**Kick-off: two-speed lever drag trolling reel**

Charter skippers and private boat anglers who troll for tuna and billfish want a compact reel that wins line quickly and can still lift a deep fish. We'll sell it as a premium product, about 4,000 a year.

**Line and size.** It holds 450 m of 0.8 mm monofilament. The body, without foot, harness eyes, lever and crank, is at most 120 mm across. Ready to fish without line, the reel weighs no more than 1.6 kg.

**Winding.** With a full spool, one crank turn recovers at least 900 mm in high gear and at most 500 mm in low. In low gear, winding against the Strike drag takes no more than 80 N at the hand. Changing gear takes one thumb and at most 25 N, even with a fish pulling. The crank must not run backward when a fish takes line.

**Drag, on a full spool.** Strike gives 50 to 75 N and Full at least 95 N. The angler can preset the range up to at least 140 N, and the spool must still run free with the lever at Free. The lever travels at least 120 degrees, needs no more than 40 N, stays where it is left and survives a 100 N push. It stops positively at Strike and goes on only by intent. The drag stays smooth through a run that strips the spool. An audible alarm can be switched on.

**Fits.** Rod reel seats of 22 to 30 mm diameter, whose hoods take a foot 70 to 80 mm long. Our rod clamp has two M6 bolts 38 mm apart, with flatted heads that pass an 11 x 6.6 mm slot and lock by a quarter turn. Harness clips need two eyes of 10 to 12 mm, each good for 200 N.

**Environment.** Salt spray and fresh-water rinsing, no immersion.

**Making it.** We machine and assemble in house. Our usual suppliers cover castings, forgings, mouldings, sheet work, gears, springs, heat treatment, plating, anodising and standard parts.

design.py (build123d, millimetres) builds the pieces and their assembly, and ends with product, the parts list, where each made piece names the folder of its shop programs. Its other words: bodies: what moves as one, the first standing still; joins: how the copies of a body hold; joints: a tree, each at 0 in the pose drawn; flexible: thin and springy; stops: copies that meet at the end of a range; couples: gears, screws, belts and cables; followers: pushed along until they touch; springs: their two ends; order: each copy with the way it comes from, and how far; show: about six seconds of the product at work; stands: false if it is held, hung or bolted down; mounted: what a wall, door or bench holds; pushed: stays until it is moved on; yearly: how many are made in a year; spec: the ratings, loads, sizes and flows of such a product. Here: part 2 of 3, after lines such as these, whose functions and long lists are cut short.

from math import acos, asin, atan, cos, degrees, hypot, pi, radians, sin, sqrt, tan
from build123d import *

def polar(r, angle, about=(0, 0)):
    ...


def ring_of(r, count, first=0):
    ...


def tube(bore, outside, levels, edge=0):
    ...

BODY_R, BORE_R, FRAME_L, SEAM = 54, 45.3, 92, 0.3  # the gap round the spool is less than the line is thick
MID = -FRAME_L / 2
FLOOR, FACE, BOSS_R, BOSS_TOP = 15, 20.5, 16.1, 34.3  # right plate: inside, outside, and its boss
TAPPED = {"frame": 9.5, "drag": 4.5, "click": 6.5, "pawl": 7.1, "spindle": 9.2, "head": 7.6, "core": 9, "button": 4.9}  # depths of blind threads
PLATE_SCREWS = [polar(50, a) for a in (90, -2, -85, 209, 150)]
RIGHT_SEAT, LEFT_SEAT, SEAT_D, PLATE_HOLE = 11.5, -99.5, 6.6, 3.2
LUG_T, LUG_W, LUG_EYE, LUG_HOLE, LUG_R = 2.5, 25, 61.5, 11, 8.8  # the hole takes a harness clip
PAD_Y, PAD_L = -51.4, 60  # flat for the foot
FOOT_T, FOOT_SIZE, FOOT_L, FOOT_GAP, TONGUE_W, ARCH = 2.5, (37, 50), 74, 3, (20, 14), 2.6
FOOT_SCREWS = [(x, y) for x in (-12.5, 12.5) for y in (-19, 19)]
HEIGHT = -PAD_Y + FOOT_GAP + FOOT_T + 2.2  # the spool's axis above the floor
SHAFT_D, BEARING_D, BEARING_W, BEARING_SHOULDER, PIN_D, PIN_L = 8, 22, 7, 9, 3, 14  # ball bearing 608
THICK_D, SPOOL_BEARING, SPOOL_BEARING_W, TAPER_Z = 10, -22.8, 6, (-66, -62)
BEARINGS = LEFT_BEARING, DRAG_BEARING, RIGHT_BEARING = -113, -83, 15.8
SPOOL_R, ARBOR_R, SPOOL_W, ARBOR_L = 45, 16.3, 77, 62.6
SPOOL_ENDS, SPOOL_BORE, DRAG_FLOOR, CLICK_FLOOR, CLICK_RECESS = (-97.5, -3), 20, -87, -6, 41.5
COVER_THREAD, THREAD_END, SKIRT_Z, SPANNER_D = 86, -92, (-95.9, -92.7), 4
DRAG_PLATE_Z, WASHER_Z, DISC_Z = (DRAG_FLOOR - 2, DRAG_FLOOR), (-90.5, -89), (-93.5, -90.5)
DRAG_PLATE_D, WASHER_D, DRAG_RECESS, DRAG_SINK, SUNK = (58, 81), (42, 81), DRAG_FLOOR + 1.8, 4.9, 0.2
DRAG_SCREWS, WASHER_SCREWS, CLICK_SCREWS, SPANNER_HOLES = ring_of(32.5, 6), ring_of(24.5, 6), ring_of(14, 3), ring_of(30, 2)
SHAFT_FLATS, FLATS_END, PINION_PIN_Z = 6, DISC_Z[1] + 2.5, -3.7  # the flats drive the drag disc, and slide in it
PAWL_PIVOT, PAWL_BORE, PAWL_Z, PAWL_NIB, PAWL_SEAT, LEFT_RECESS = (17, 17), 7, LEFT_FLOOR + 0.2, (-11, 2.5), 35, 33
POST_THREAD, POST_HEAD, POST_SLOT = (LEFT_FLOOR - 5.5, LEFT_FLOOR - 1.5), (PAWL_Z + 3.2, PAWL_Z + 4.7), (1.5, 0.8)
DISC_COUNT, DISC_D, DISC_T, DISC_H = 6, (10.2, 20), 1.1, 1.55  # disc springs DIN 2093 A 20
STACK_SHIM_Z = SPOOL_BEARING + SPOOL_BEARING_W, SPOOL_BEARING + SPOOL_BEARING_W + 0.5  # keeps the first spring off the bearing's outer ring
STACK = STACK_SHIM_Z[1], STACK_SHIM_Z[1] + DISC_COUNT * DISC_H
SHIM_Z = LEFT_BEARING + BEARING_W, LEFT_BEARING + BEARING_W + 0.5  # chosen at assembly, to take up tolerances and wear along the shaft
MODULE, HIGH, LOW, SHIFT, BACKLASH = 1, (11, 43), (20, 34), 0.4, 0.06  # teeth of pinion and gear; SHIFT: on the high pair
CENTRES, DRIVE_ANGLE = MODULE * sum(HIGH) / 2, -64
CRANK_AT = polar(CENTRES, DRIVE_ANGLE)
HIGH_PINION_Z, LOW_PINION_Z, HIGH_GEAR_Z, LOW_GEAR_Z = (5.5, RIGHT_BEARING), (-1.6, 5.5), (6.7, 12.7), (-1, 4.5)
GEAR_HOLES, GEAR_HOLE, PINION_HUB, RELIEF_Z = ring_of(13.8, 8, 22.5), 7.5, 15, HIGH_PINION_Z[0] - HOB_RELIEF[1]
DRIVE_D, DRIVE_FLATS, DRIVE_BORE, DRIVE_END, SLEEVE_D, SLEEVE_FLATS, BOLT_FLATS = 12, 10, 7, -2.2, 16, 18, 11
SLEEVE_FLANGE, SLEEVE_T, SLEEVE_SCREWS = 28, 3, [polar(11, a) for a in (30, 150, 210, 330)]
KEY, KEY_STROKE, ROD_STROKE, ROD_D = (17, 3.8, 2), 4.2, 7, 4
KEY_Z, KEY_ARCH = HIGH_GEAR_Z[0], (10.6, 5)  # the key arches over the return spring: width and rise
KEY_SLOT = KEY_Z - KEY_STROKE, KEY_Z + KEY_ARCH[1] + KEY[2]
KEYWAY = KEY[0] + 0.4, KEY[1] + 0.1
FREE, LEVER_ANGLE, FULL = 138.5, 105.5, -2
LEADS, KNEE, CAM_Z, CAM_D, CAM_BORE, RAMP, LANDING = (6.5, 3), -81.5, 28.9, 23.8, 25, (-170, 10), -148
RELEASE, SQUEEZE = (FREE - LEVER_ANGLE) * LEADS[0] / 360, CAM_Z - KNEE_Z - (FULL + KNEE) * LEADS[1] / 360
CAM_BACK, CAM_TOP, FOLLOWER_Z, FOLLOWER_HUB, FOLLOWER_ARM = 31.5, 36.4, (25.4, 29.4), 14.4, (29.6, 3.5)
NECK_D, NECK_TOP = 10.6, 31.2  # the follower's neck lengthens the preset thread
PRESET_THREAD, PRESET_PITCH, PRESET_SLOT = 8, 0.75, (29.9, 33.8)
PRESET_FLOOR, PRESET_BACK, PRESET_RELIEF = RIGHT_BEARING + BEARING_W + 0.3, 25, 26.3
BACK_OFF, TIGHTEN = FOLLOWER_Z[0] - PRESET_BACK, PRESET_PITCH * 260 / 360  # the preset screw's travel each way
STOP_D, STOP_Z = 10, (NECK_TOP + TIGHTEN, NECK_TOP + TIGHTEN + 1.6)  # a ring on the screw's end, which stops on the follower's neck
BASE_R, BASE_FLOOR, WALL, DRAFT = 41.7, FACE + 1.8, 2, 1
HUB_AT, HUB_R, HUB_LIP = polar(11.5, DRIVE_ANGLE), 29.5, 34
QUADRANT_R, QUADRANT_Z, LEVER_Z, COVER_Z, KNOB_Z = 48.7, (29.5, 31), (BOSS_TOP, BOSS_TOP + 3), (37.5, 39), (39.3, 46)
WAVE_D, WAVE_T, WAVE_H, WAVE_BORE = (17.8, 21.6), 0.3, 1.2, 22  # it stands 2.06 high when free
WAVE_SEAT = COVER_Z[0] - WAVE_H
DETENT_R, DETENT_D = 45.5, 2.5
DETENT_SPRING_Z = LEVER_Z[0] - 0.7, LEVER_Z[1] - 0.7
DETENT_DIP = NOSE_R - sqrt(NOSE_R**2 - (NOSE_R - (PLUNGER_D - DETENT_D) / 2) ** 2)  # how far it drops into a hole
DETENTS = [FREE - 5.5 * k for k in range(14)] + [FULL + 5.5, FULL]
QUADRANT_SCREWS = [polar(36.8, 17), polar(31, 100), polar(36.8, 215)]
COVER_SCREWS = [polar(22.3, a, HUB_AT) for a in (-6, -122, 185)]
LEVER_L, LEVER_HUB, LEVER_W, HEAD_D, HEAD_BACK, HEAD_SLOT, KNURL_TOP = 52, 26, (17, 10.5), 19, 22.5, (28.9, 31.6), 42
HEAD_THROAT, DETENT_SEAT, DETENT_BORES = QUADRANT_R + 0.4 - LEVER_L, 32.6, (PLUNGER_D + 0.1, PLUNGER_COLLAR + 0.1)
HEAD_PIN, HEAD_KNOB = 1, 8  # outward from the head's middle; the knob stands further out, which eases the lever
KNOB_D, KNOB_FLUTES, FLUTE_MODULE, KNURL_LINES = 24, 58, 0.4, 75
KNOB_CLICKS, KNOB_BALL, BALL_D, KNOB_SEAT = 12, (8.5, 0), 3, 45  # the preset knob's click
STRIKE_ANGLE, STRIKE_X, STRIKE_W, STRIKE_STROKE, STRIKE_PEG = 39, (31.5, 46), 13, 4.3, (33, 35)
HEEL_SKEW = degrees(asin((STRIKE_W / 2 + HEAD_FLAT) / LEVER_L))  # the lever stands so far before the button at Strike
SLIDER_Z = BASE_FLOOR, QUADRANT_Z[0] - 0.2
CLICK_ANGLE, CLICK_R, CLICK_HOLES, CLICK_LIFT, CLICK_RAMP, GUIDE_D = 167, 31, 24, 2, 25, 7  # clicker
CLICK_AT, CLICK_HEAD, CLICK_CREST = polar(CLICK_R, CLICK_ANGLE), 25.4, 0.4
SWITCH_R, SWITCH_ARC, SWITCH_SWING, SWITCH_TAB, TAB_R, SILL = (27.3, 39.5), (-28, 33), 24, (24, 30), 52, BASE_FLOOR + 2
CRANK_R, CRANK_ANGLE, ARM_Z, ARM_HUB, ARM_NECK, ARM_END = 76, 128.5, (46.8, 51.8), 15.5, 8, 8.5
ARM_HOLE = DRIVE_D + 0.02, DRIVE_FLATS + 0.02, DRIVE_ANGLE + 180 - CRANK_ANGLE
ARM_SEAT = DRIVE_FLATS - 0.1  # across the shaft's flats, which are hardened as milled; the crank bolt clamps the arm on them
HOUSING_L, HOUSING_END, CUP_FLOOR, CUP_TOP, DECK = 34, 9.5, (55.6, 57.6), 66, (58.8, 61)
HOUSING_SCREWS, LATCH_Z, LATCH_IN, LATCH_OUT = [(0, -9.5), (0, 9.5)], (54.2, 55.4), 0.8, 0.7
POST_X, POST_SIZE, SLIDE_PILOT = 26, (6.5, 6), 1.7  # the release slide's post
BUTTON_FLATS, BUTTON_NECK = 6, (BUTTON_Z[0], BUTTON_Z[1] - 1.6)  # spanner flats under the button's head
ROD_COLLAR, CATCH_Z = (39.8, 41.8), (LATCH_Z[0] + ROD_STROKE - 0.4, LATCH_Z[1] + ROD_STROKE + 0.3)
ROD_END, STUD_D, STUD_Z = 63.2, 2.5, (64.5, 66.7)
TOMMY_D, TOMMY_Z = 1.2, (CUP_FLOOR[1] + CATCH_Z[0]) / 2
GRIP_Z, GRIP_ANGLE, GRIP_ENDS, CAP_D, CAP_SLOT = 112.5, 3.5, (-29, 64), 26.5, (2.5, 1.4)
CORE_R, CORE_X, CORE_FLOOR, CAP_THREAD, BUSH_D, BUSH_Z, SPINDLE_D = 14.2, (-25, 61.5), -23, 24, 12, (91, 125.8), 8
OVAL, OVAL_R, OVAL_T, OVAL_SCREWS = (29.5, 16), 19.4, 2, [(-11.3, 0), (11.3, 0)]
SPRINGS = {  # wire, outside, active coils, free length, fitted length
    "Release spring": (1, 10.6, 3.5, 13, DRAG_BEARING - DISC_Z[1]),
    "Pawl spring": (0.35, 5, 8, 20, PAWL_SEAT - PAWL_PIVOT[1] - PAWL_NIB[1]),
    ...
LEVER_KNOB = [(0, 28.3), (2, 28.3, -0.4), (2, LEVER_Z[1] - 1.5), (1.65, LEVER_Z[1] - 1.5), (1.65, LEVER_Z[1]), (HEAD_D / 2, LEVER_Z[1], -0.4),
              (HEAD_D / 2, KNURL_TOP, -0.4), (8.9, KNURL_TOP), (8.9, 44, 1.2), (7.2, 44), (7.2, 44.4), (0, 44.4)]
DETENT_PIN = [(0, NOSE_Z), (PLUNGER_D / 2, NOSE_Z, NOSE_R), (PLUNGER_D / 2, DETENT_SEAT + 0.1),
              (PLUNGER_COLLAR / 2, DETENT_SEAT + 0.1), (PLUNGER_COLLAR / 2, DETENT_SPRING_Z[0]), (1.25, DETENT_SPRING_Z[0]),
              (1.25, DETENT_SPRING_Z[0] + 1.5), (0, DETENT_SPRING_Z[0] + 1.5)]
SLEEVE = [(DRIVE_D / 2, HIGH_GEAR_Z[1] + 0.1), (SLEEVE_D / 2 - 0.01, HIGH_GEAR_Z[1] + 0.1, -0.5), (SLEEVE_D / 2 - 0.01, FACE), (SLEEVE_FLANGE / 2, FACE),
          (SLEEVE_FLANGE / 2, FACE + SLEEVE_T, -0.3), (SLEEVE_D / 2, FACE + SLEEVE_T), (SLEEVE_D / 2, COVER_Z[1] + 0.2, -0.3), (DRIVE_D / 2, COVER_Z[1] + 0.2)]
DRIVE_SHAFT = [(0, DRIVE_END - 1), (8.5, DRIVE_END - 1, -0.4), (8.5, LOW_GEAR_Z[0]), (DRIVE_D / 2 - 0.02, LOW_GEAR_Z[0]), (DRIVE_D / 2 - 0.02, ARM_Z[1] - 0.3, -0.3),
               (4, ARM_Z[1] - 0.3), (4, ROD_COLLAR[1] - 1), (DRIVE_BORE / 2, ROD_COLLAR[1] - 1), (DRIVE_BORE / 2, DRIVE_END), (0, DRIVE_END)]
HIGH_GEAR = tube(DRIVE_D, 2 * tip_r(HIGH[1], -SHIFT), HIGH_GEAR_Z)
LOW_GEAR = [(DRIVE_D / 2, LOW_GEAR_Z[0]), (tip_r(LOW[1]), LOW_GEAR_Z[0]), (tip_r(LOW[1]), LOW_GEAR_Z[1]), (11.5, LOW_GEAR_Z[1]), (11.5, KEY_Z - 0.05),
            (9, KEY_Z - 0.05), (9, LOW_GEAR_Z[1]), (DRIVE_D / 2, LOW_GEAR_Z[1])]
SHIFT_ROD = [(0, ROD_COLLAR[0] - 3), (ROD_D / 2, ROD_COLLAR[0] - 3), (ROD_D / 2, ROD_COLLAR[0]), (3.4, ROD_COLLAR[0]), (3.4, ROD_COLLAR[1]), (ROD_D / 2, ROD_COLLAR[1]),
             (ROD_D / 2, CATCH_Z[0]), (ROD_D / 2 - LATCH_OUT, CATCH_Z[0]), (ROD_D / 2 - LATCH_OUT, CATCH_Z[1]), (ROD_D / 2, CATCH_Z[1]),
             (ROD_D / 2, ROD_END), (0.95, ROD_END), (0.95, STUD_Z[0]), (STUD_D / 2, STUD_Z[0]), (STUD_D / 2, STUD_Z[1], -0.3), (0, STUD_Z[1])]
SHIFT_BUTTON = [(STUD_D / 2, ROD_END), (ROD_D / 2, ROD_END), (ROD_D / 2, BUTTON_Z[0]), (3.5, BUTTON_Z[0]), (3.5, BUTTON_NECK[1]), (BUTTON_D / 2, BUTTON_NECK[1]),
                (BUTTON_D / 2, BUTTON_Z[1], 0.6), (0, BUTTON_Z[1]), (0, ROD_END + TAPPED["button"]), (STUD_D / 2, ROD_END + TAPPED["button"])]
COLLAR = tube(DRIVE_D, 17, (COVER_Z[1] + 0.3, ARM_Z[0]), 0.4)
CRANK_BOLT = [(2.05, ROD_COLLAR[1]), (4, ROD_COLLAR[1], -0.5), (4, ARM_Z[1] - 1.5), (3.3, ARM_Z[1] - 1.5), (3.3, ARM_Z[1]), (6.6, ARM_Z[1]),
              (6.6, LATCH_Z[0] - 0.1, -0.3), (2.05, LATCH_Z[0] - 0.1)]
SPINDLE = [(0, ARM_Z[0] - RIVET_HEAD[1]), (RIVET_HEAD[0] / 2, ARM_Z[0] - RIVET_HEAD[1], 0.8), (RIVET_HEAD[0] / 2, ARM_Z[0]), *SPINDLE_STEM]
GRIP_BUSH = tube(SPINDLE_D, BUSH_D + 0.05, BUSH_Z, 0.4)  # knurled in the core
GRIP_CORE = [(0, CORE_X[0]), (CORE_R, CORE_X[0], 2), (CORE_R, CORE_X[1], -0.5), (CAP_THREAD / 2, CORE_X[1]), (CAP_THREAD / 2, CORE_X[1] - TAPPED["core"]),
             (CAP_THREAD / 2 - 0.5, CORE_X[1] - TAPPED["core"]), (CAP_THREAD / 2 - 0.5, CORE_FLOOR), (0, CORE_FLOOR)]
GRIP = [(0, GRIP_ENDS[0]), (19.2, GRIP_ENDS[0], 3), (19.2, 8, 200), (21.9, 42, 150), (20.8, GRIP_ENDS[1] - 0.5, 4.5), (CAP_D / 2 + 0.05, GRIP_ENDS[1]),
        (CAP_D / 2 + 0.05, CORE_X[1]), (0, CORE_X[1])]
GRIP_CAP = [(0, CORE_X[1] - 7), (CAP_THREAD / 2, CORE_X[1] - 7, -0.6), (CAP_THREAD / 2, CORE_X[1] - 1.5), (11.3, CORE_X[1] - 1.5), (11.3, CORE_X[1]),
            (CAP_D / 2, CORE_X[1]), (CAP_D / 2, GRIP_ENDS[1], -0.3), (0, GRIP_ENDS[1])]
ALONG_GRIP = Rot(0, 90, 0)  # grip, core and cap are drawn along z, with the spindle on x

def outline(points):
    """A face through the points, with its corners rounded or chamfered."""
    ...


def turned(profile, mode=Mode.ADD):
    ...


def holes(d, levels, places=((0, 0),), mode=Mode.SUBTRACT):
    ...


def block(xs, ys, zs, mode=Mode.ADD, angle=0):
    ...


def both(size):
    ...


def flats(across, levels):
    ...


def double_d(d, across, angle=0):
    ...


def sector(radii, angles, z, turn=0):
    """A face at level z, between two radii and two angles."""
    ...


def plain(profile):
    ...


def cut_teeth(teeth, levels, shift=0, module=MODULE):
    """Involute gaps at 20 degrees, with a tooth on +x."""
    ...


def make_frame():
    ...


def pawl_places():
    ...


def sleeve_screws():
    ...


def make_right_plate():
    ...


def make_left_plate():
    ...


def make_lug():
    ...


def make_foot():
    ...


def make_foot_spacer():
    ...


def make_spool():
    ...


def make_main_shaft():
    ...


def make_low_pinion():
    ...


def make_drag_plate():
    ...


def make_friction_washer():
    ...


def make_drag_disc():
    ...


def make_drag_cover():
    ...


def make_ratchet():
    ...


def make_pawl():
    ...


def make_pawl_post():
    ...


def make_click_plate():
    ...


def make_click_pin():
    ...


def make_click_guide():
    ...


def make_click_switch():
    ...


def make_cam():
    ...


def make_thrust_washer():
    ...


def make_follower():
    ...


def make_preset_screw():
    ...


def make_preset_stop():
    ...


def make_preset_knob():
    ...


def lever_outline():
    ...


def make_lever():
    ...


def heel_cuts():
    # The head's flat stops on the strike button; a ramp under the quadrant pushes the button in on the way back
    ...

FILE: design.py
def make_lever_head():
    cuts = [Pos(0, 0, HEAD_BACK) * face for face in heel_cuts()]
    with BuildPart() as head:
        with BuildSketch(Plane.XY.offset(HEAD_BACK)):
            Circle(HEAD_D / 2)
            with Locations((HEAD_KNOB, 0)):  # a boss for the knob's thread
                Circle(4.5)
            fillet([v for v in vertices() if abs(v.Y) > 1], 3)
        extrude(amount=LEVER_Z[0] - HEAD_BACK)
        fillet(faces().sort_by(Axis.Z)[0].edges(), 2)
        chamfer(faces().sort_by(Axis.Z)[-1].edges(), 0.3)
        for cut, top in zip(cuts, (LEVER_Z[0], HEAD_SLOT[1])):
            extrude(cut, top - HEAD_BACK, (0, 0, 1), mode=Mode.SUBTRACT)
        holes(PIN_D + 0.1, (LEVER_Z[0] - 3.3, LEVER_Z[0]), [(HEAD_PIN, 0)])
        block((-HEAD_D, HEAD_THROAT), both(2 * HEAD_D), HEAD_SLOT, Mode.SUBTRACT)
        holes(4, (LEVER_Z[0] - TAPPED["head"], LEVER_Z[0]), [(HEAD_KNOB, 0)])
        holes(DETENT_BORES[0], (HEAD_SLOT[1], LEVER_Z[0]), [(DETENT_R - LEVER_L, 0)])
        holes(DETENT_BORES[1], (DETENT_SEAT, LEVER_Z[0]), [(DETENT_R - LEVER_L, 0)])
    return head.part


def make_lever_knob():
    with BuildPart() as knob:
        turned(LEVER_KNOB)
        with BuildSketch(Plane.XY.offset(LEVER_Z[1])):  # the crossed knurl is drawn straight
            with PolarLocations(HEAD_D / 2, KNURL_LINES):
                Rectangle(0.25, 0.25, 45)
        extrude(amount=KNURL_TOP - LEVER_Z[1], mode=Mode.SUBTRACT)
    return knob.part

def make_detent_pin():
    return plain(DETENT_PIN)


def make_quadrant_base():
    with BuildPart() as base:
        holes(2 * BASE_R, (FACE, BASE_FLOOR), mode=Mode.ADD)
        with BuildSketch(Plane.XY.offset(BASE_FLOOR)):
            Circle(BASE_R)
            Circle(BASE_R - WALL, mode=Mode.SUBTRACT)
        extrude(amount=QUADRANT_Z[0] - BASE_FLOOR, taper=DRAFT)
        with BuildPart() as hub:
            with Locations((*HUB_AT, (BASE_FLOOR + COVER_Z[0]) / 2)):
                lean = (COVER_Z[0] - BASE_FLOOR) * tan(radians(DRAFT))
                Cone(HUB_R + lean, HUB_R, COVER_Z[0] - BASE_FLOOR)
                Cone(HUB_R - WALL - lean, HUB_R - WALL, COVER_Z[0] - BASE_FLOOR, mode=Mode.SUBTRACT)
            swept = [(0, 0), *[polar(60, a) for a in (FULL, (FULL + FREE) / 2, FREE)]]
            with BuildSketch(Plane.XY.offset(HUB_LIP)):  # the lever's slot, whose ends are its stops
                add(outline(swept))
                for angle in (FULL, FREE):
                    add(lever_outline().rotate(Axis.Z, angle))
            extrude(amount=5, mode=Mode.SUBTRACT)
        for places, top in ((QUADRANT_SCREWS, QUADRANT_Z[0]), (COVER_SCREWS, COVER_Z[0])):
            with Locations(*[(x, y, (BASE_FLOOR + top) / 2) for x, y in places]):
                Cone(4 + (top - BASE_FLOOR) * tan(radians(DRAFT / 2)), 4, top - BASE_FLOOR)
        guides = [((STRIKE_X[0] - STRIKE_STROKE - 3, STRIKE_X[0] - STRIKE_STROKE), (-3, 1)), (STRIKE_PEG, both(4)),
                  *[((29, 40), (y, y + 1.5)) for y in (STRIKE_W / 2 + 0.15, -STRIKE_W / 2 - 1.65)]]
        for xs, ys in guides:
            block(xs, ys, (BASE_FLOOR, BASE_FLOOR + 3), angle=STRIKE_ANGLE)
        extrude(sector((SWITCH_R[0] - 1.7, SWITCH_R[0] - 0.2), (SWITCH_ARC[0] - SWITCH_SWING, 18), BASE_FLOOR, CLICK_ANGLE), 3)
        with BuildSketch(Plane.XY.offset(BASE_FLOOR)):
            with Locations(Rot(0, 0, STRIKE_ANGLE) * Pos(BASE_R, 0)):
                Rectangle(8, STRIKE_W + 0.3)
        extrude(amount=8, taper=-DRAFT, mode=Mode.SUBTRACT)
        tab_room = sector((BASE_R - 4, BASE_R + 4), (SWITCH_TAB[0] - SWITCH_SWING, SWITCH_TAB[1]), SILL, CLICK_ANGLE)
        extrude(tab_room, 6, taper=-DRAFT, mode=Mode.SUBTRACT)
        turned([(0, FACE), (BOSS_R + 0.15, FACE), (BOSS_R + 0.4, HUB_LIP), (0, HUB_LIP)], Mode.SUBTRACT)
        extrude(Pos(*CRANK_AT, FACE) * double_d(SLEEVE_FLANGE + 0.6, SLEEVE_FLATS + 0.6, DRIVE_ANGLE + 90), BASE_FLOOR - FACE, mode=Mode.SUBTRACT)
        holes(8.8, (FACE, BASE_FLOOR), [CLICK_AT])
        with Locations(*[(x, y, (FACE + COVER_Z[0]) / 2) for x, y in QUADRANT_SCREWS + COVER_SCREWS]):
            Cone(2.15, 2.35, COVER_Z[0] - FACE, mode=Mode.SUBTRACT)
    return base.part


def make_quadrant():
    with BuildPart() as quadrant:
        with BuildSketch(Plane.XY.offset(QUADRANT_Z[0])):
            Circle(QUADRANT_R)
            cut = [(QUADRANT_R + 1, 67, 0), (BASE_R + 0.5, 51, 12), (BASE_R + 0.5, 37, 30), (BASE_R + 0.5, 21, 12), (QUADRANT_R + 1, 3, 0), (80, 35, 0)]
            add(outline([(*polar(r, a), f) for r, a, f in cut]), mode=Mode.SUBTRACT)  # room for a thumb on the strike button
            with Locations(HUB_AT):
                Circle(HUB_R + 0.6, mode=Mode.SUBTRACT)
        extrude(amount=QUADRANT_Z[1] - QUADRANT_Z[0])
        holes(DETENT_D, QUADRANT_Z, [polar(DETENT_R, a) for a in DETENTS])
        holes(4.4, QUADRANT_Z, QUADRANT_SCREWS)
    return quadrant.part


def strike_room():
    """The hollow under the strike button, for its spring."""
    x0, x1 = STRIKE_PEG[0], STRIKE_X[1] - WALL
    with BuildPart() as room:
        with BuildSketch(Plane.XY.offset(BASE_FLOOR)):
            add(outline([(x0, -2.4), (x1, -2.4), (x1, 2.4), (x0, 2.4)]))
        extrude(amount=4.6, taper=DRAFT)
    return room.part


def make_strike_button():
    with BuildPart() as button:
        with BuildSketch(Plane.XY.offset(BASE_FLOOR)):
            x0, x1, y = *STRIKE_X, STRIKE_W / 2
            add(outline([(x0, -y), (x1, -y, 0.8), (x1, y, 0.8), (x0, y)]))
        extrude(amount=SLIDER_Z[1] - BASE_FLOOR, taper=DRAFT)
        fillet(faces().sort_by(Axis.Z)[-1].edges(), 0.6)
        add(strike_room(), mode=Mode.SUBTRACT)
    return button.part


def make_hub_cover():
    with BuildPart() as cover:
        holes(2 * HUB_R - 1, COVER_Z, [HUB_AT], Mode.ADD)
        holes(8.3, COVER_Z)
        holes(2, COVER_Z, ring_of(KNOB_BALL[0], KNOB_CLICKS))
        holes(SLEEVE_D + 0.5, COVER_Z, [CRANK_AT])
        holes(4.4, COVER_Z, COVER_SCREWS)
    return cover.part


def make_sleeve():
    with BuildPart() as sleeve:
        turned(SLEEVE)
        flats(SLEEVE_FLATS, (FACE, FACE + SLEEVE_T))
        holes(3.2, (FACE, FACE + SLEEVE_T), SLEEVE_SCREWS)
    return sleeve.part


def make_drive_shaft():
    with BuildPart() as shaft:
        turned(DRIVE_SHAFT)
        block(both(20), both(KEYWAY[1]), KEY_SLOT, Mode.SUBTRACT)
        flats(ARM_SEAT, ARM_Z)
    return shaft.part


def drive_gear(profile, teeth, levels, shift, drilled=()):
    with BuildPart() as gear:
        turned(profile)
        cut_teeth(teeth, levels, shift)
        for angle in (0, 90):
            block(both(KEYWAY[0]), both(KEYWAY[1]), levels, Mode.SUBTRACT, angle)
        if drilled:
            holes(GEAR_HOLE, levels, drilled)
    return gear.part


def make_high_gear():
    return drive_gear(HIGH_GEAR, HIGH[1], HIGH_GEAR_Z, -SHIFT, GEAR_HOLES)


def make_low_gear():
    return drive_gear(LOW_GEAR, LOW[1], LOW_GEAR_Z, 0)


def make_key(stock=0):
    end, thick, (side, rise) = KEY[0] / 2, KEY[2], (KEY_ARCH[0] / 2, KEY_ARCH[1])
    half = [(DRIVE_BORE / 2, rise, 0.2), (DRIVE_BORE / 2, 0, 0), (end, 0, 0.3), (end, thick, 0.3), (side, thick, 0.5), (side, rise + thick, 0.5)]
    with BuildPart() as key:
        extrude(outline(half + [(-x, y, r) for x, y, r in half[::-1]]), KEY[1] / 2 + stock, both=True)
    return key.part


def make_shift_rod():
    with BuildPart() as rod:
        turned(SHIFT_ROD)
        with Locations((0, 0, TOMMY_Z)):
            Cylinder(TOMMY_D / 2, 2 * ROD_D, rotation=(0, 90, 0), mode=Mode.SUBTRACT)
    return rod.part


def make_shift_button():
    with BuildPart() as button:
        turned(SHIFT_BUTTON)
        flats(BUTTON_FLATS, BUTTON_NECK)
    return button.part


def make_collar():
    return plain(COLLAR)


def make_crank_arm():
    with BuildPart() as arm:
        with BuildSketch(Plane.XY.offset(ARM_Z[0])):
            with BuildLine():
                hub = CenterArc((0, 0), ARM_HUB, 76, 208)
                for side, start in ((1, hub @ 0), (-1, hub @ 1)):
                    ThreePointArc(start, (38, side * 9.8), (CRANK_R, side * ARM_NECK))
                Line((CRANK_R, -ARM_NECK), (CRANK_R, ARM_NECK))
            make_face()
            with Locations((CRANK_R, 0)):
                Circle(ARM_END)
            fillet([v for v in vertices() if v.X > CRANK_R / 2 and abs(v.Y) > 1], 6)
            add(double_d(*ARM_HOLE), mode=Mode.SUBTRACT)
        extrude(amount=ARM_Z[1] - ARM_Z[0])
        holes(SPINDLE_D, ARM_Z, [(CRANK_R, 0)])
        holes(2.5, ARM_Z, HOUSING_SCREWS)
    return arm.part


def make_crank_bolt():
    with BuildPart() as bolt:
        turned(CRANK_BOLT)
        flats(BOLT_FLATS, (ARM_Z[1], LATCH_Z[0]))
    return bolt.part


def make_latch_plate():
    with BuildPart() as latch:
        with BuildSketch(Plane.XY.offset(LATCH_Z[0])):
            add(outline([(-6, -4.5, 2), (POST_X + 3.5, -4.5, 2), (POST_X + 3.5, 4.5, 2), (-6, 4.5, 2)]))
        extrude(amount=LATCH_Z[1] - LATCH_Z[0])
        holes(ROD_D + 2 * LATCH_IN, LATCH_Z, [(LATCH_IN, 0)])
        holes(2.4, LATCH_Z, [(POST_X, 0)])
    return latch.part


def housing_outline(inset=0):
    r, x, y = ARM_HUB - inset, HOUSING_L - inset, HOUSING_END - inset * 0.8
    tangent = degrees(atan(y / x) + acos(r / hypot(x, y)))
    with BuildSketch() as shape:
        with BuildLine():
            hub = CenterArc((0, 0), r, tangent, 360 - 2 * tangent)
            Polyline(hub @ 0, (x, y), (x, -y), hub @ 1)
        make_face()
        fillet(vertices().group_by(Axis.X)[-1], 4 - inset)
    return shape.face()


def housing_room():
    """The hollow under the shift housing."""
    with BuildPart() as room:
        extrude(Pos(0, 0, ARM_Z[1]) * housing_outline(WALL), DECK[0] - ARM_Z[1], taper=DRAFT)
        holes(2 * ARM_HUB, (CUP_FLOOR[0], DECK[0]))
        with Locations(*[(x, y, (ARM_Z[1] + CUP_FLOOR[0]) / 2) for x, y in HOUSING_SCREWS]):
            Cone(2.6, 2.7, CUP_FLOOR[0] - ARM_Z[1], mode=Mode.SUBTRACT)
        for ys in ((1.7, 2.9), (-2.9, -1.7)):  # a channel for the latch spring
            block((ARM_HUB - 1, POST_X - POST_SIZE[0] / 2 - 1.5), ys, (DECK[0] - 3, DECK[0]), Mode.SUBTRACT)
    return room.part


def make_shift_housing():
    lean = (CUP_TOP - ARM_Z[1]) * tan(radians(DRAFT))
    with BuildPart() as housing:
        extrude(Pos(0, 0, ARM_Z[1]) * housing_outline(), DECK[1] - ARM_Z[1], taper=DRAFT)
        fillet(faces().sort_by(Axis.Z)[-1].edges(), 1.2)
        turned([(0, DECK[1] - 1.5), (ARM_HUB - lean - 0.1, DECK[1] - 1.5), (ARM_HUB - 2 * lean - 0.1, CUP_TOP, 1), (0, CUP_TOP)])
        turned([(0, CUP_FLOOR[1]), (12.8, CUP_FLOOR[1], 0.6), (13.2, CUP_TOP + 1), (0, CUP_TOP + 1)], Mode.SUBTRACT)
        add(housing_room(), mode=Mode.SUBTRACT)
        block((POST_X - POST_SIZE[0] / 2 - LATCH_IN, POST_X + POST_SIZE[0] / 2 + LATCH_OUT + 0.2), both(POST_SIZE[1] + 0.3), DECK, Mode.SUBTRACT)
        holes(ROD_D + 0.3, CUP_FLOOR)
        holes(2.8, (ARM_Z[1], CUP_FLOOR[1]), HOUSING_SCREWS)
    return housing.part


def make_release_slide():
    top = DECK[1] + 0.1
    with BuildPart() as slide:
        with BuildSketch(Plane.XY.offset(top)):
            add(outline([(10, -11), (HOUSING_L - 0.5, -7.2, 2.5), (HOUSING_L - 0.5, 7.2, 2.5), (10, 11)]))
            Circle(ARM_HUB + LATCH_IN, mode=Mode.SUBTRACT)
        extrude(amount=3.2, taper=8)
        with BuildSketch(Plane.XZ):  # hollowed for the thumb
            add(outline([(0, top + 1.5), (HOUSING_L - 8, top + 1.5, 5), (HOUSING_L - 2, top + 3.5), (HOUSING_L - 2, top + 4.5), (0, top + 4.5)]))
        extrude(amount=15, both=True, mode=Mode.SUBTRACT)
        with BuildSketch(Plane.XY.offset(top)):
            with Locations((POST_X, 0)):
                Rectangle(*POST_SIZE)
        extrude(amount=LATCH_Z[1] - top, taper=DRAFT / 2)
        holes(SLIDE_PILOT, (LATCH_Z[1], top + 0.3), [(POST_X, 0)])
    return slide.part


def make_spindle():
    with BuildPart() as spindle:
        turned(SPINDLE)
        holes(4, (BUSH_Z[1] + 0.1 - TAPPED["spindle"], BUSH_Z[1] + 0.1))
    return spindle.part


def make_grip_bush():
    return plain(GRIP_BUSH)


def make_grip_core():
    with BuildPart() as core:
        add(ALONG_GRIP * plain(GRIP_CORE))
        holes(BUSH_D, both(3 * CORE_R))
        holes(2, (0, CORE_R), OVAL_SCREWS)
    return core.part

def oval_outline(clear):
    x, y, end = OVAL[0] / 2 + clear, OVAL[1] / 2 + clear, 3.6 + clear
    with BuildSketch() as shape:
        with BuildLine():
            for side in (1, -1):
                ThreePointArc((-x, side * end), (0, side * y), (x, side * end))
                Line((side * x, -end), (side * x, end))
        make_face()
        fillet(vertices(), 4)
    return shape.face()


def oval_shell(clear, outside):
    with BuildPart() as shell:
        extrude(oval_outline(clear), 30, (0, 0, 1))
        Cylinder(outside, 40, rotation=(0, 90, 0), mode=Mode.INTERSECT)
        Cylinder(OVAL_R - OVAL_T, 40, rotation=(0, 90, 0), mode=Mode.SUBTRACT)
    return shell.part


def core_room():
    return ALONG_GRIP * plain([*GRIP_CORE[:3], (0, CORE_X[1])])


def make_grip():
    with BuildPart() as grip:
        add(ALONG_GRIP * plain(GRIP))
        add(core_room(), mode=Mode.SUBTRACT)
        add(oval_shell(0.15, 25), mode=Mode.SUBTRACT)
        holes(BUSH_D + 0.6, both(50))
        holes(2.2, (0, 25), OVAL_SCREWS)
    return grip.part


def make_grip_cap():
    with BuildPart() as cap:
        turned(GRIP_CAP)
        block(both(CAP_D + 1), both(CAP_SLOT[0]), (GRIP_ENDS[1] - CAP_SLOT[1], GRIP_ENDS[1]), Mode.SUBTRACT)
    return cap.part


def make_oval_plate():
    with BuildPart() as plate:
        add(oval_shell(0, OVAL_R))
        with Locations(*[(x, y, OVAL_R) for x, y in OVAL_SCREWS]):
            CounterSinkHole(1.1, 2.3, 4, 90)
    return plate.part


def make_spring(name):  # a plain tube of the fitted length
    wire, outside, *_, fitted = SPRINGS[name]
    return plain(tube(outside - 2 * wire, outside, (0, fitted)))


# Bought parts
def make_screw(d, length, head, high, recess):
    """A round head with a hexagon socket or a cross; a countersunk one if high is negative."""
    top = [(d / 2, high), (head / 2, 0), (0, 0)] if high < 0 else [(d / 2, 0), (head / 2, 0), (head / 2, high, 0.7 * high), (0, high)]
    with BuildPart() as screw:
        turned([(0, -length), (d / 2, -length), *top])
        with BuildSketch(Plane.XY.offset(max(high, 0))):
            if recess == "cross":
                Rectangle(d, d / 5)
                Rectangle(d / 5, d)
            else:
                RegularPolygon(0.38 * d, 6)
        extrude(amount=-0.35 * d, mode=Mode.SUBTRACT)
    return screw.part


def make_disc_springs():
    inner, outer = DISC_D[0] / 2, DISC_D[1] / 2
    cone = DISC_H - DISC_T
    with BuildPart() as stack:
        for k in range(DISC_COUNT):
            a, b = STACK[0] + k * DISC_H + cone * (k % 2), STACK[0] + k * DISC_H + cone * (1 - k % 2)
            turned([(inner, a), (inner + 0.2, a), (outer - 0.2, b), (outer, b), (outer, b + DISC_T), (outer - 0.2, b + DISC_T), (inner + 0.2, a + DISC_T), (inner, a + DISC_T)])
    return stack.part


def make_wave_washer():
    """Three waves, at their working height."""
    wave = (WAVE_H - WAVE_T) / 2
    rims = [Edge.make_spline([(*polar(d / 2, a), wave + wave * cos(radians(3 * a))) for a in range(0, 360, 10)], periodic=True) for d in WAVE_D]
    with BuildPart() as washer:
        extrude(Face.make_surface_from_curves(*rims), WAVE_T, (0, 0, 1))
    return washer.part


def make_e_clip():
    with BuildPart() as clip:
        turned(tube(6, 12, (0, 0.7)))
        block((0, 7), both(5.3), (0, 0.7), Mode.SUBTRACT)
    return clip.part


REEL = Pos(0, 0, HEIGHT) * Rot(90, 0, 0)
FLIP = Rot(180, 0, 0)
MAIN = REEL * Rot(0, 0, DRIVE_ANGLE + 180)
DRIVE = REEL * Pos(CRANK_AT) * Rot(0, 0, DRIVE_ANGLE + 180)

ARM = REEL * Pos(CRANK_AT) * Rot(0, 0, CRANK_ANGLE)
HANDLE = ARM * Pos(CRANK_R, 0) * Rot(0, 0, GRIP_ANGLE - CRANK_ANGLE)
IN_GRIP = HANDLE * Pos(0, 0, GRIP_Z)
LEVER = REEL * Rot(0, 0, LEVER_ANGLE)
STRIKE = REEL * Rot(0, 0, STRIKE_ANGLE)
SWITCH = REEL * Rot(0, 0, CLICK_ANGLE)
CLICKER = SWITCH * Pos(CLICK_R, 0)
FOOT = REEL * Pos(0, PAD_Y - FOOT_GAP, MID) * Rot(-90, 0, 0)
PAWLS = [REEL * p * Pos(PAWL_PIVOT) for p in pawl_places()]
BALL_Z = COVER_Z[1] + (BALL_D**2 / 4 - 1) ** 0.5
SPRING_PLACES = {  # place, the body at its foot, the body at its head
    "Release spring-1": (REEL * Pos(0, 0, DISC_Z[1]), "disc", "races"),
    **{f"Pawl spring-{k}": (p * Pos(*PAWL_NIB, PAWL_Z + 1.5) * Rot(-90, 0, 0), f"pawl {k}", "frame") for k, p in enumerate(PAWLS, 1)},
    "Return spring-1": (DRIVE * Pos(0, 0, DRIVE_END), "crank", "key"),
    "Key spring-1": (DRIVE * Pos(0, 0, KEY_SLOT[1]), "key", "rod"),
    "Latch spring-1": (ARM * Pos(ARM_HUB, 0, DECK[0] - 1.7) * Rot(0, 90, 0), "crank", "latch"),
    "Detent spring-1": (LEVER * Pos(DETENT_R, 0, DETENT_SPRING_Z[0]), "detent", "lever"),
    "Preset spring-1": (REEL * Pos(*KNOB_BALL, KNOB_SEAT - SPRINGS["Preset spring"][4]), "ball", "knob"),
    "Strike spring-1": (STRIKE * Pos(STRIKE_PEG[1], 0, BASE_FLOOR + 2.2) * Rot(0, 90, 0), "frame", "strike"),
    "Click spring-1": (CLICKER * Pos(0, 0, CLICK_HEAD + 1), "click pin", "frame")}


def spring_copies(name):
    return [place * make_spring(name) for copy, (place, *_) in SPRING_PLACES.items() if copy.startswith(name)]


if __name__ == "__main__":
    lug, pawl = make_lug(), make_pawl()
    inner_ring, outer_ring = plain(tube(SHAFT_D, 12.5, (0, BEARING_W))), plain(tube(13, BEARING_D, (0, BEARING_W), 0.3))
    lock_washer = plain(tube(3.1, 6.2, (0, 0.8)))
    seats = [REEL * Pos(x, y, z) * way for z, way in ((RIGHT_SEAT, Rot()), (LEFT_SEAT, FLIP)) for x, y in PLATE_SCREWS]
    assembly = Compound(children=[
        REEL * make_frame(),  # Frame-1
        REEL * make_right_plate(),  # Right plate-1
        REEL * make_left_plate(),  # Left plate-1
        *[REEL * Pos(0, 0, z) * lug for z in (-LUG_T, -FRAME_L)],  # Lug
        *[p * lock_washer for p in seats],  # Lock washer
        *[p * Pos(0, 0, 0.8) * make_screw(3, 20, 5.7, 1.65, "socket") for p in seats[:5]],  # Right plate screw
        *[p * Pos(0, 0, 0.8) * make_screw(3, 16, 5.7, 1.65, "socket") for p in seats[5:]],  # Left plate screw
        FOOT * make_foot(),  # Foot-1
        *[FOOT * Pos(p) * make_foot_spacer() for p in FOOT_SCREWS],  # Foot spacer
        *[FOOT * Pos(*p, -FOOT_T) * FLIP * make_screw(4, 12, 7.6, 2.2, "socket") for p in FOOT_SCREWS],  # Foot screw
        REEL * make_spool(),  # Spool-1
        REEL * Pos(4 - ARBOR_R, 0, MID) * Rot(0, -90, 0) * plain(tube(0, 2.05, (0, 6), 0.2)),  # Line pin-1
        *[REEL * Pos(0, 0, z) * inner_ring for z in BEARINGS],  # Inner ring
        *[REEL * Pos(0, 0, z) * outer_ring for z in BEARINGS],  # Outer ring
        REEL * Pos(0, 0, SPOOL_BEARING) * plain(tube(THICK_D, 13.8, (0, SPOOL_BEARING_W))),  # Spool inner ring-1
        REEL * Pos(0, 0, SPOOL_BEARING) * plain(tube(14.3, BEARING_D, (0, SPOOL_BEARING_W), 0.3)),  # Spool outer ring-1
        MAIN * make_main_shaft(),  # Main shaft-1
        MAIN * Rot(0, 0, 180 / LOW[0]) * make_low_pinion(),  # Low pinion-1
        MAIN * Pos(-PIN_L / 2, 0, PINION_PIN_Z) * Rot(0, 90, 0) * plain(tube(1.8, PIN_D + 0.04, (0, PIN_L), 0.3)),  # Spring pin-1
        REEL * make_disc_springs(),  # Disc springs-1
        REEL * plain(tube(THICK_D, 13, STACK_SHIM_Z)),  # Stack shim-1
        REEL * plain(tube(SHAFT_D, 12, SHIM_Z)),  # Shim-1
        REEL * make_drag_plate(),  # Drag plate-1
        *[REEL * Pos(*p, DRAG_PLATE_Z[0] + SUNK) * FLIP * make_screw(2, 5, 4.5, -1.24, "socket") for p in DRAG_SCREWS],  # Drag plate screw
        MAIN * make_drag_disc(),  # Drag disc-1
        MAIN * make_friction_washer(),  # Friction washer-1
        *[MAIN * Pos(*p, WASHER_Z[1]) * make_screw(2, 5, 4, 1.6, "cross") for p in WASHER_SCREWS],  # Washer screw
        REEL * make_drag_cover(),  # Drag cover-1
        *spring_copies("Release spring"),  # Release spring
        MAIN * make_ratchet(),  # Ratchet-1
        *[p * Pos(0, 0, PAWL_Z) * pawl for p in PAWLS],  # Pawl
        *[p * make_pawl_post() for p in PAWLS],  # Pawl post
        *spring_copies("Pawl spring"),  # Pawl spring
        REEL * make_click_plate(),  # Click plate-1
        *[REEL * Pos(*p, CLICK_FLOOR + 1) * make_screw(2.5, 6, 5, 2.1, "cross") for p in CLICK_SCREWS],  # Click plate screw
        CLICKER * make_click_guide(),  # Click guide-1
        CLICKER * make_click_pin(),  # Click pin-1
        SWITCH * make_click_switch(),  # Click switch-1
        *spring_copies("Click spring"),  # Click spring
        REEL * make_thrust_washer(),  # Thrust washer-1
        LEVER * make_cam(),  # Cam-1
        REEL * make_follower(),  # Follower-1
        REEL * make_preset_screw(),  # Preset screw-1
        REEL * make_preset_stop(),  # Preset stop-1
        REEL * make_preset_knob(),  # Preset knob-1
        REEL * Pos(0, 0, COVER_Z[0] - 0.75) * make_e_clip(),  # Knob clip-1
        REEL * Pos(*KNOB_BALL, BALL_Z) * Sphere(BALL_D / 2),  # Preset ball-1
        *spring_copies("Preset spring"),  # Preset spring
        LEVER * make_lever(),  # Lever-1
        LEVER * Pos(0, 0, WAVE_SEAT) * make_wave_washer(),  # Wave washer-1
        LEVER * Pos(LEVER_L, 0) * make_lever_head(),  # Lever head-1
        LEVER * Pos(LEVER_L + HEAD_KNOB, 0) * make_lever_knob(),  # Lever knob-1
        LEVER * Pos(LEVER_L + HEAD_PIN, 0, LEVER_Z[0] - 3.3) * plain(tube(0, PIN_D, (0, 6), 0.3)),  # Head pin-1
        LEVER * Pos(DETENT_R, 0) * make_detent_pin(),  # Detent pin-1
        *spring_copies("Detent spring"),  # Detent spring
        REEL * make_quadrant_base(),  # Quadrant base-1
        REEL * make_quadrant(),  # Quadrant-1
        *[REEL * Pos(*p, QUADRANT_Z[1]) * make_screw(4, 16, 8, 3.1, "cross") for p in QUADRANT_SCREWS],  # Quadrant screw
        STRIKE * make_strike_button(),  # Strike button-1
        *spring_copies("Strike spring"),  # Strike spring
        REEL * make_hub_cover(),  # Hub cover-1
        *[REEL * Pos(*p, COVER_Z[1]) * make_screw(4, 25, 8, 3.1, "cross") for p in COVER_SCREWS],  # Cover screw
        DRIVE * Rot(0, 0, 90) * make_sleeve(),  # Sleeve-1
        *[REEL * Pos(*p, FACE + SLEEVE_T) * make_screw(3, 8, 5.5, 3, "socket") for p in sleeve_screws()],  # Sleeve screw
        DRIVE * make_drive_shaft(),  # Drive shaft-1
        DRIVE * make_high_gear(),  # High gear-1
        DRIVE * make_low_gear(),  # Low gear-1
        DRIVE * Pos(0, 0, KEY_Z) * Rot(90, 0, 0) * make_key(),  # Key-1
        *spring_copies("Return spring"),  # Return spring
        *spring_copies("Key spring"),  # Key spring
        DRIVE * make_shift_rod(),  # Shift rod-1
        DRIVE * make_shift_button(),  # Shift button-1
        DRIVE * make_collar(),  # Collar-1
        ARM * make_crank_arm(),  # Crank arm-1
        ARM * make_crank_bolt(),  # Crank bolt-1
        ARM * make_shift_housing(),  # Shift housing-1
        *[ARM * Pos(*p, CUP_FLOOR[1]) * make_screw(2.5, 10, 5, 2.1, "cross") for p in HOUSING_SCREWS],  # Housing screw
        ARM * make_latch_plate(),  # Latch plate-1
        ARM * make_release_slide(),  # Release slide-1
        ARM * Pos(POST_X, 0, LATCH_Z[0]) * FLIP * make_screw(2.2, 6.5, 4, 1.6, "cross"),  # Slide screw-1
        *spring_copies("Latch spring"),  # Latch spring
        HANDLE * make_spindle(),  # Spindle-1
        HANDLE * Pos(0, 0, BUSH_Z[1] + 0.1) * plain(tube(4.3, 9, (0, 0.8))),  # Spindle washer-1
        HANDLE * Pos(0, 0, BUSH_Z[1] + 0.9) * make_screw(4, 8, 7.6, 2.2, "socket"),  # Spindle screw-1
        HANDLE * make_grip_bush(),  # Grip bush-1
        IN_GRIP * make_grip_core(),  # Grip core-1
        IN_GRIP * make_grip(),  # Grip-1
        IN_GRIP * ALONG_GRIP * Rot(0, 0, 106) * make_grip_cap(),  # Grip cap-1
        IN_GRIP * make_oval_plate(),  # Oval plate-1
        *[IN_GRIP * Pos(*p, OVAL_R - 0.05) * make_screw(2, 8, 4.5, -1.24, "socket") for p in OVAL_SCREWS],  # Oval screw
    ])


def at(place, x=0, y=0, z=0):
    return list((place * Pos(x, y, z)).position)


def way(place, x=0, y=0, z=0):
    return list((place * Pos(x, y, z)).position - place.position)


def copies(name, count, first=1):
    return [f"{name}-{k}" for k in range(first, first + count)]


def made(material, finish, *names, **more):
    return {name: {"folder": name.lower().replace(" ", "_"), "material": material, "finish": finish, **more} for name in names}


def thread(male, d, pitch, levels, x=0, y=0):
    return {"male": male, "d": d, "pitch": pitch, "from": [x, y, levels[0]], "to": [x, y, levels[1]]}


def joint(name, kind, on, moves, place, axis, travel=None, **more):
    return {"name": name, "type": kind, "on": on, "moves": moves, "at": place, "axis": axis, **({"range": travel} if travel else {}), **more}


def put(names, side=None, travel=30, **more):
    return {"put": [names] if isinstance(names, str) else names, **({"from": side, "travel": travel} if side else {}), **more}


def group(name, *steps):
    return {"group": name, "steps": list(steps)}


def bearing(k):
    return [f"Inner ring-{k}", f"Outer ring-{k}"]


ALU, STEEL, FREE_STEEL, BRASS, BRONZE = "aluminium 6061-T6", "stainless steel 316", "stainless steel 303", "brass C360", "phosphor bronze"
HARD_STEEL = "stainless steel 420"
GOLD, BRIGHT, SATIN = "gold", "polished stainless steel", "stainless steel"
RIGHT, LEFT, DOWN = [0, -1, 0], [0, 1, 0], [0, 0, -1]
ACROSS = way(MAIN, x=1)
PRESET_TURNS = [round(360 * travel / PRESET_PITCH) for travel in (-BACK_OFF, TIGHTEN)]
SHAFT_TRAVEL = [-RELEASE - BACK_OFF, SQUEEZE + TIGHTEN]
AT_STRIKE = LEVER_ANGLE - STRIKE_ANGLE - HEEL_SKEW

product = {
    "name": "Two-speed lever drag trolling reel",
    "yearly": 4000,
    "pieces": {
        **made(ALU, GOLD, "Frame", "Left plate", "Right plate"),
        **made(ALU, GOLD, "Spool", threads=[thread(False, COVER_THREAD, 1, (SPOOL_ENDS[0], THREAD_END))]),
        **made(ALU, "black anodised aluminium", "Drag disc"),
        **made(ALU, "black anodised aluminium", "Drag cover", threads=[thread(True, COVER_THREAD, 1, SKIRT_Z)]),
        **made(ALU, "aluminium", "Grip core", threads=[{**thread(False, CAP_THREAD, 1, (0, 0)), "from": [CORE_X[1], 0, 0], "to": [CORE_X[1] - TAPPED["core"], 0, 0]}]),
        **made(ALU, "chrome", "Grip cap", threads=[thread(True, CAP_THREAD, 1, (CORE_X[1] - 7, CORE_X[1] - 1.5))]),
        **made(STEEL, BRIGHT, "Lug", "Quadrant", "Oval plate", "Crank arm"),
        **made(STEEL, BRIGHT, "Spindle", set=True),
        **made(STEEL, SATIN, "Drag plate", "Latch plate", "Foot"),
        **made("stainless spring steel 301", SATIN, "Click plate"),
        **made(HARD_STEEL, SATIN, "Main shaft", "Low pinion", "High gear", "Low gear", "Key", "Cam", "Ratchet", "Pawl", "Click pin"),
        **made(FREE_STEEL, SATIN, "Pawl post", threads=[thread(True, 4, 0.7, POST_THREAD)]),
        **made(FREE_STEEL, SATIN, "Detent pin"),

        **made(FREE_STEEL, SATIN, "Shift rod", threads=[thread(True, STUD_D, 0.45, STUD_Z)]),
        **made(ALU, "aluminium", "Foot spacer"),
        **made(FREE_STEEL, SATIN, "Preset screw", threads=[thread(True, PRESET_THREAD, PRESET_PITCH, (PRESET_RELIEF, PRESET_SLOT[1]))]),
        **made(FREE_STEEL, SATIN, "Preset stop", threads=[thread(False, PRESET_THREAD, PRESET_PITCH, STOP_Z)]),
        **made(HARD_STEEL, SATIN, "Drive shaft", threads=[thread(False, 8, 1, (ROD_COLLAR[1] - 1, ARM_Z[1] - 0.3))]),
        **made(FREE_STEEL, SATIN, "Crank bolt", threads=[thread(True, 8, 1, (ROD_COLLAR[1], ARM_Z[1] - 1.5))]),
        **made(BRONZE, "bronze", "Sleeve", "Click guide"),
        **made("PTFE", "white plastic", "Thrust washer"),
        **made(BRONZE, "bronze", "Follower", threads=[thread(False, PRESET_THREAD, PRESET_PITCH, (FOLLOWER_Z[0], NECK_TOP))]),
        **made(ALU, "chrome", "Preset knob", "Lever", "Collar", "Hub cover"),
        **made(BRASS, "chrome", "Grip bush"),
        **made(BRASS, "chrome", "Shift button", threads=[thread(False, STUD_D, 0.45, (ROD_END, ROD_END + TAPPED["button"]))]),
        **made(ALU, "chrome", "Lever head", threads=[thread(False, 4, 0.5, (27.5, LEVER_Z[0]), HEAD_KNOB)]),
        **made(FREE_STEEL, BRIGHT, "Lever knob", threads=[thread(True, 4, 0.5, (28.3, LEVER_Z[1] - 1.5))]),
        **made("phenolic laminate", "dark grey plastic", "Friction washer"),
        **made("PBT-GF30", "gold paint", "Quadrant base"),
        **made("PA6-GF30", "black plastic", "Shift housing", "Release slide", "Strike button", "Click switch"),
        **made("TPE", "#4a4a4a plastic", "Grip"),
        **made("stainless steel 304", SATIN, *SPRINGS),
        **{name: {"bought": part, "finish": SATIN, "material": "stainless steel A4"} for name, part in {
            "Right plate screw": "ISO7380 M3x20", "Left plate screw": "ISO7380 M3x16", "Foot screw": "ISO7380 M4x12",
            "Drag plate screw": "ISO10642 M2x5", "Sleeve screw": "ISO4762 M3x8", "Spindle screw": "ISO7380 M4x8",
            "Washer screw": "ISO7045 M2x5", "Click plate screw": "ISO7045 M2.5x6", "Housing screw": "ISO7045 M2.5x10",
            "Quadrant screw": "ISO7045 M4x16", "Cover screw": "ISO7045 M4x25", "Oval screw": "ISO10642 M2x8", "Slide screw": "TAPPING 2.2x6.5",
            "Lock washer": "spring lock washer M3, DIN 127 B, 3.1 x 6.2 x 0.8", "Spindle washer": "ISO7089 M4",
            "Line pin": "grooved pin ISO 8740, 2 x 6", "Head pin": f"ISO2338 {PIN_D}x6", "Spring pin": f"slotted spring pin ISO 8752, {PIN_D} x {PIN_L}",
            "Shim": "shim washer 8 x 12 x 0.5", "Stack shim": "shim washer 10 x 13 x 0.5", "Knob clip": "DIN6799 6", "Preset ball": "BALL 3"}.items()},
        # A 608 has a static rating of 1370 N, a 6900 of 1270 N: the thrust is 0.3 of that at Strike, 0.5 at Full and 0.7 to 0.75 at the rated drag.
        **{name: {"bought": "BEARING 608", "finish": SATIN, "material": "stainless steel 440C"} for name in ("Inner ring", "Outer ring")},
        **{name: {"bought": "BEARING 6900", "finish": SATIN, "material": "stainless steel 440C"} for name in ("Spool inner ring", "Spool outer ring")},
        # Six loose springs, drawn as one piece
        "Disc springs": {"bought": "stack of 6 disc springs DIN 2093 A, 20 x 10.2 x 1.1, 1520 N, alternating", "finish": SATIN, "material": "stainless spring steel 301", "grams": 12},
        "Wave washer": {"bought": "wave spring washer for bearing 608, 21.6 x 17.8 x 0.3, 30 N", "finish": SATIN, "material": "stainless spring steel 301",
                        "grams": 0.3, "flexible": True},
    },

    "bodies": {
        "frame": ["Frame-1"],
        "crank": ["Drive shaft-1", "High gear-1", "Collar-1", "Crank arm-1", "Crank bolt-1", "Shift housing-1", *copies("Housing screw", 2),
                  "Spindle-1", "Spindle washer-1", "Spindle screw-1", "Return spring-1", "Latch spring-1"],
        "grip": ["Grip-1", "Grip core-1", "Grip bush-1", "Grip cap-1", "Oval plate-1", *copies("Oval screw", 2)],
        "low gear": ["Low gear-1"],
        "key": ["Key-1", "Key spring-1"],
        "rod": ["Shift rod-1", "Shift button-1"],
        "latch": ["Latch plate-1", "Release slide-1", "Slide screw-1"],
        "lever": ["Lever-1", "Lever head-1", "Lever knob-1", "Head pin-1", "Cam-1", "Detent spring-1", "Wave washer-1"],
        "detent": ["Detent pin-1"],
        "follower": ["Follower-1"],
        "preset": ["Preset screw-1", "Preset stop-1"],
        "knob": ["Preset knob-1", "Knob clip-1", "Preset spring-1"],
        "ball": ["Preset ball-1"],
        "thrust": ["Outer ring-3"],
        "shaft": ["Main shaft-1", "Low pinion-1", "Spring pin-1", "Inner ring-3"],
        "disc": ["Drag disc-1", "Friction washer-1", *copies("Washer screw", 6), "Ratchet-1", "Shim-1", "Release spring-1"],
        "left race": ["Inner ring-1"],
        "races": ["Inner ring-2", "Spool inner ring-1", "Stack shim-1", "Disc springs-1"],
        "spool": ["Spool-1", "Line pin-1", "Outer ring-2", "Spool outer ring-1", "Drag plate-1", *copies("Drag plate screw", 6), "Drag cover-1",
                  "Click plate-1", *copies("Click plate screw", 3)],
        "pawl 1": ["Pawl-1"], "pawl 2": ["Pawl-2"],
        "strike": ["Strike button-1"],
        "switch": ["Click switch-1"],
        "click pin": ["Click pin-1"],
    },
    # Machine screws without a lock washer, the pawl posts, preset stop, lever knob, shift button and crank bolt are set with thread locker, which no join names
    # The bearings are a light press, and the release spring keeps each against its shoulder.
    "joins": [["Outer ring-1", "Left plate-1", "press"], ["Outer ring-2", "Spool-1", "press"], ["Spool outer ring-1", "Spool-1", "press"],
              ["Line pin-1", "Spool-1", "press"], ["Spring pin-1", "Low pinion-1", "press"], ["Spring pin-1", "Main shaft-1", "press"],
              ["Click guide-1", "Right plate-1", "press"], ["Spindle-1", "Crank arm-1", "stake"],
              ["Grip bush-1", "Grip core-1", "press"], ["Grip-1", "Grip core-1", "overmould"]],
    "joints": [
        # The pawls let the crank turn forward only
        joint("crank", "hinge", "frame", "crank", at(DRIVE, z=FACE), LEFT, holds_by="hand"),
        joint("grip", "hinge", "crank", "grip", at(IN_GRIP), RIGHT, holds_by="hand"),
        joint("low gear", "hinge", "frame", "low gear", at(DRIVE, z=2.5), LEFT),
        joint("shift", "slide", "crank", "rod", at(DRIVE, z=ARM_Z[0]), LEFT, [0, ROD_STROKE], holds_by=["Latch plate-1", "Shift rod-1"]),
        # Two springs move the key, once a keyway of the other gear comes round
        joint("key", "slide", "crank", "key", at(DRIVE, z=KEY_Z), LEFT, [0, KEY_STROKE], after={"shift": ROD_STROKE}),
        joint("latch", "slide", "crank", "latch", at(ARM, POST_X, 0, DECK[0]), way(ARM, x=1), [-LATCH_IN, LATCH_OUT], after={"shift": ROD_STROKE}),
        # With the strike button out, the lever stops at AT_STRIKE. Where the quadrant has no holes, the self-locking cam holds it
        joint("lever", "hinge", "frame", "lever", at(REEL, z=LEVER_Z[0]), LEFT, [LEVER_ANGLE - FREE, LEVER_ANGLE - FULL],
              after={"strike": STRIKE_STROKE}, holds_by=["Detent pin-1", "Quadrant-1"]),
        joint("detent", "slide", "lever", "detent", at(LEVER, DETENT_R, 0, DETENT_SEAT), RIGHT, [-0.1, DETENT_DIP + 0.1]),
        joint("follower", "slide", "frame", "follower", at(REEL, z=CAM_Z), LEFT, [-RELEASE - 0.1, SQUEEZE + 0.1]),
        # The range ends where the ring on the preset screw meets the follower's neck, while the spool still comes free
        joint("knob", "hinge", "frame", "knob", at(REEL, z=KNOB_Z[0]), LEFT, PRESET_TURNS, holds_by=["Preset ball-1", "Hub cover-1"]),
        joint("ball", "slide", "knob", "ball", at(REEL, *KNOB_BALL, BALL_Z), RIGHT, [-0.1, 0.5]),
        joint("preset", "screw", "follower", "preset", at(REEL, z=CAM_Z), LEFT, PRESET_TURNS, pitch=PRESET_PITCH),
        joint("thrust", "slide", "frame", "thrust", at(REEL, z=RIGHT_BEARING), LEFT, SHAFT_TRAVEL),
        joint("shaft", "hinge", "thrust", "shaft", at(REEL, z=RIGHT_BEARING), RIGHT),
        # The disc stays against the left bearing while the shaft slides through it; that bearing's inner ring turns with it
        joint("disc", "slide", "shaft", "disc", at(REEL, z=DISC_Z[1]), RIGHT, SHAFT_TRAVEL),
        joint("left race", "hinge", "frame", "left race", at(REEL, z=LEFT_BEARING), RIGHT),
        # The release spring opens this gap as the lever nears Free
        joint("release", "slide", "disc", "races", at(REEL, z=MID), RIGHT, [0, RELEASE + BACK_OFF], after={"lever": LEVER_ANGLE - FREE, "knob": PRESET_TURNS[0]}),
        joint("spool", "hinge", "races", "spool", at(REEL, z=MID), RIGHT, holds_by=["Friction washer-1", "Drag plate-1"]),
        *[joint(f"pawl {k}", "hinge", "frame", f"pawl {k}", at(p, z=PAWL_Z), LEFT, [-1, 14]) for k, p in enumerate(PAWLS, 1)],
        joint("strike", "slide", "frame", "strike", at(STRIKE, BASE_R, 0, BASE_FLOOR), way(STRIKE, x=-1), [0, STRIKE_STROKE]),
        joint("clicker", "hinge", "frame", "switch", at(REEL, z=BASE_FLOOR), LEFT, [0, SWITCH_SWING], holds_by=["Click pin-1", "Click switch-1"]),
        joint("click pin", "slide", "frame", "click pin", at(CLICKER, z=FLOOR), LEFT, [-CLICK_CREST - 0.1, CLICK_LIFT + 0.1]),
    ],
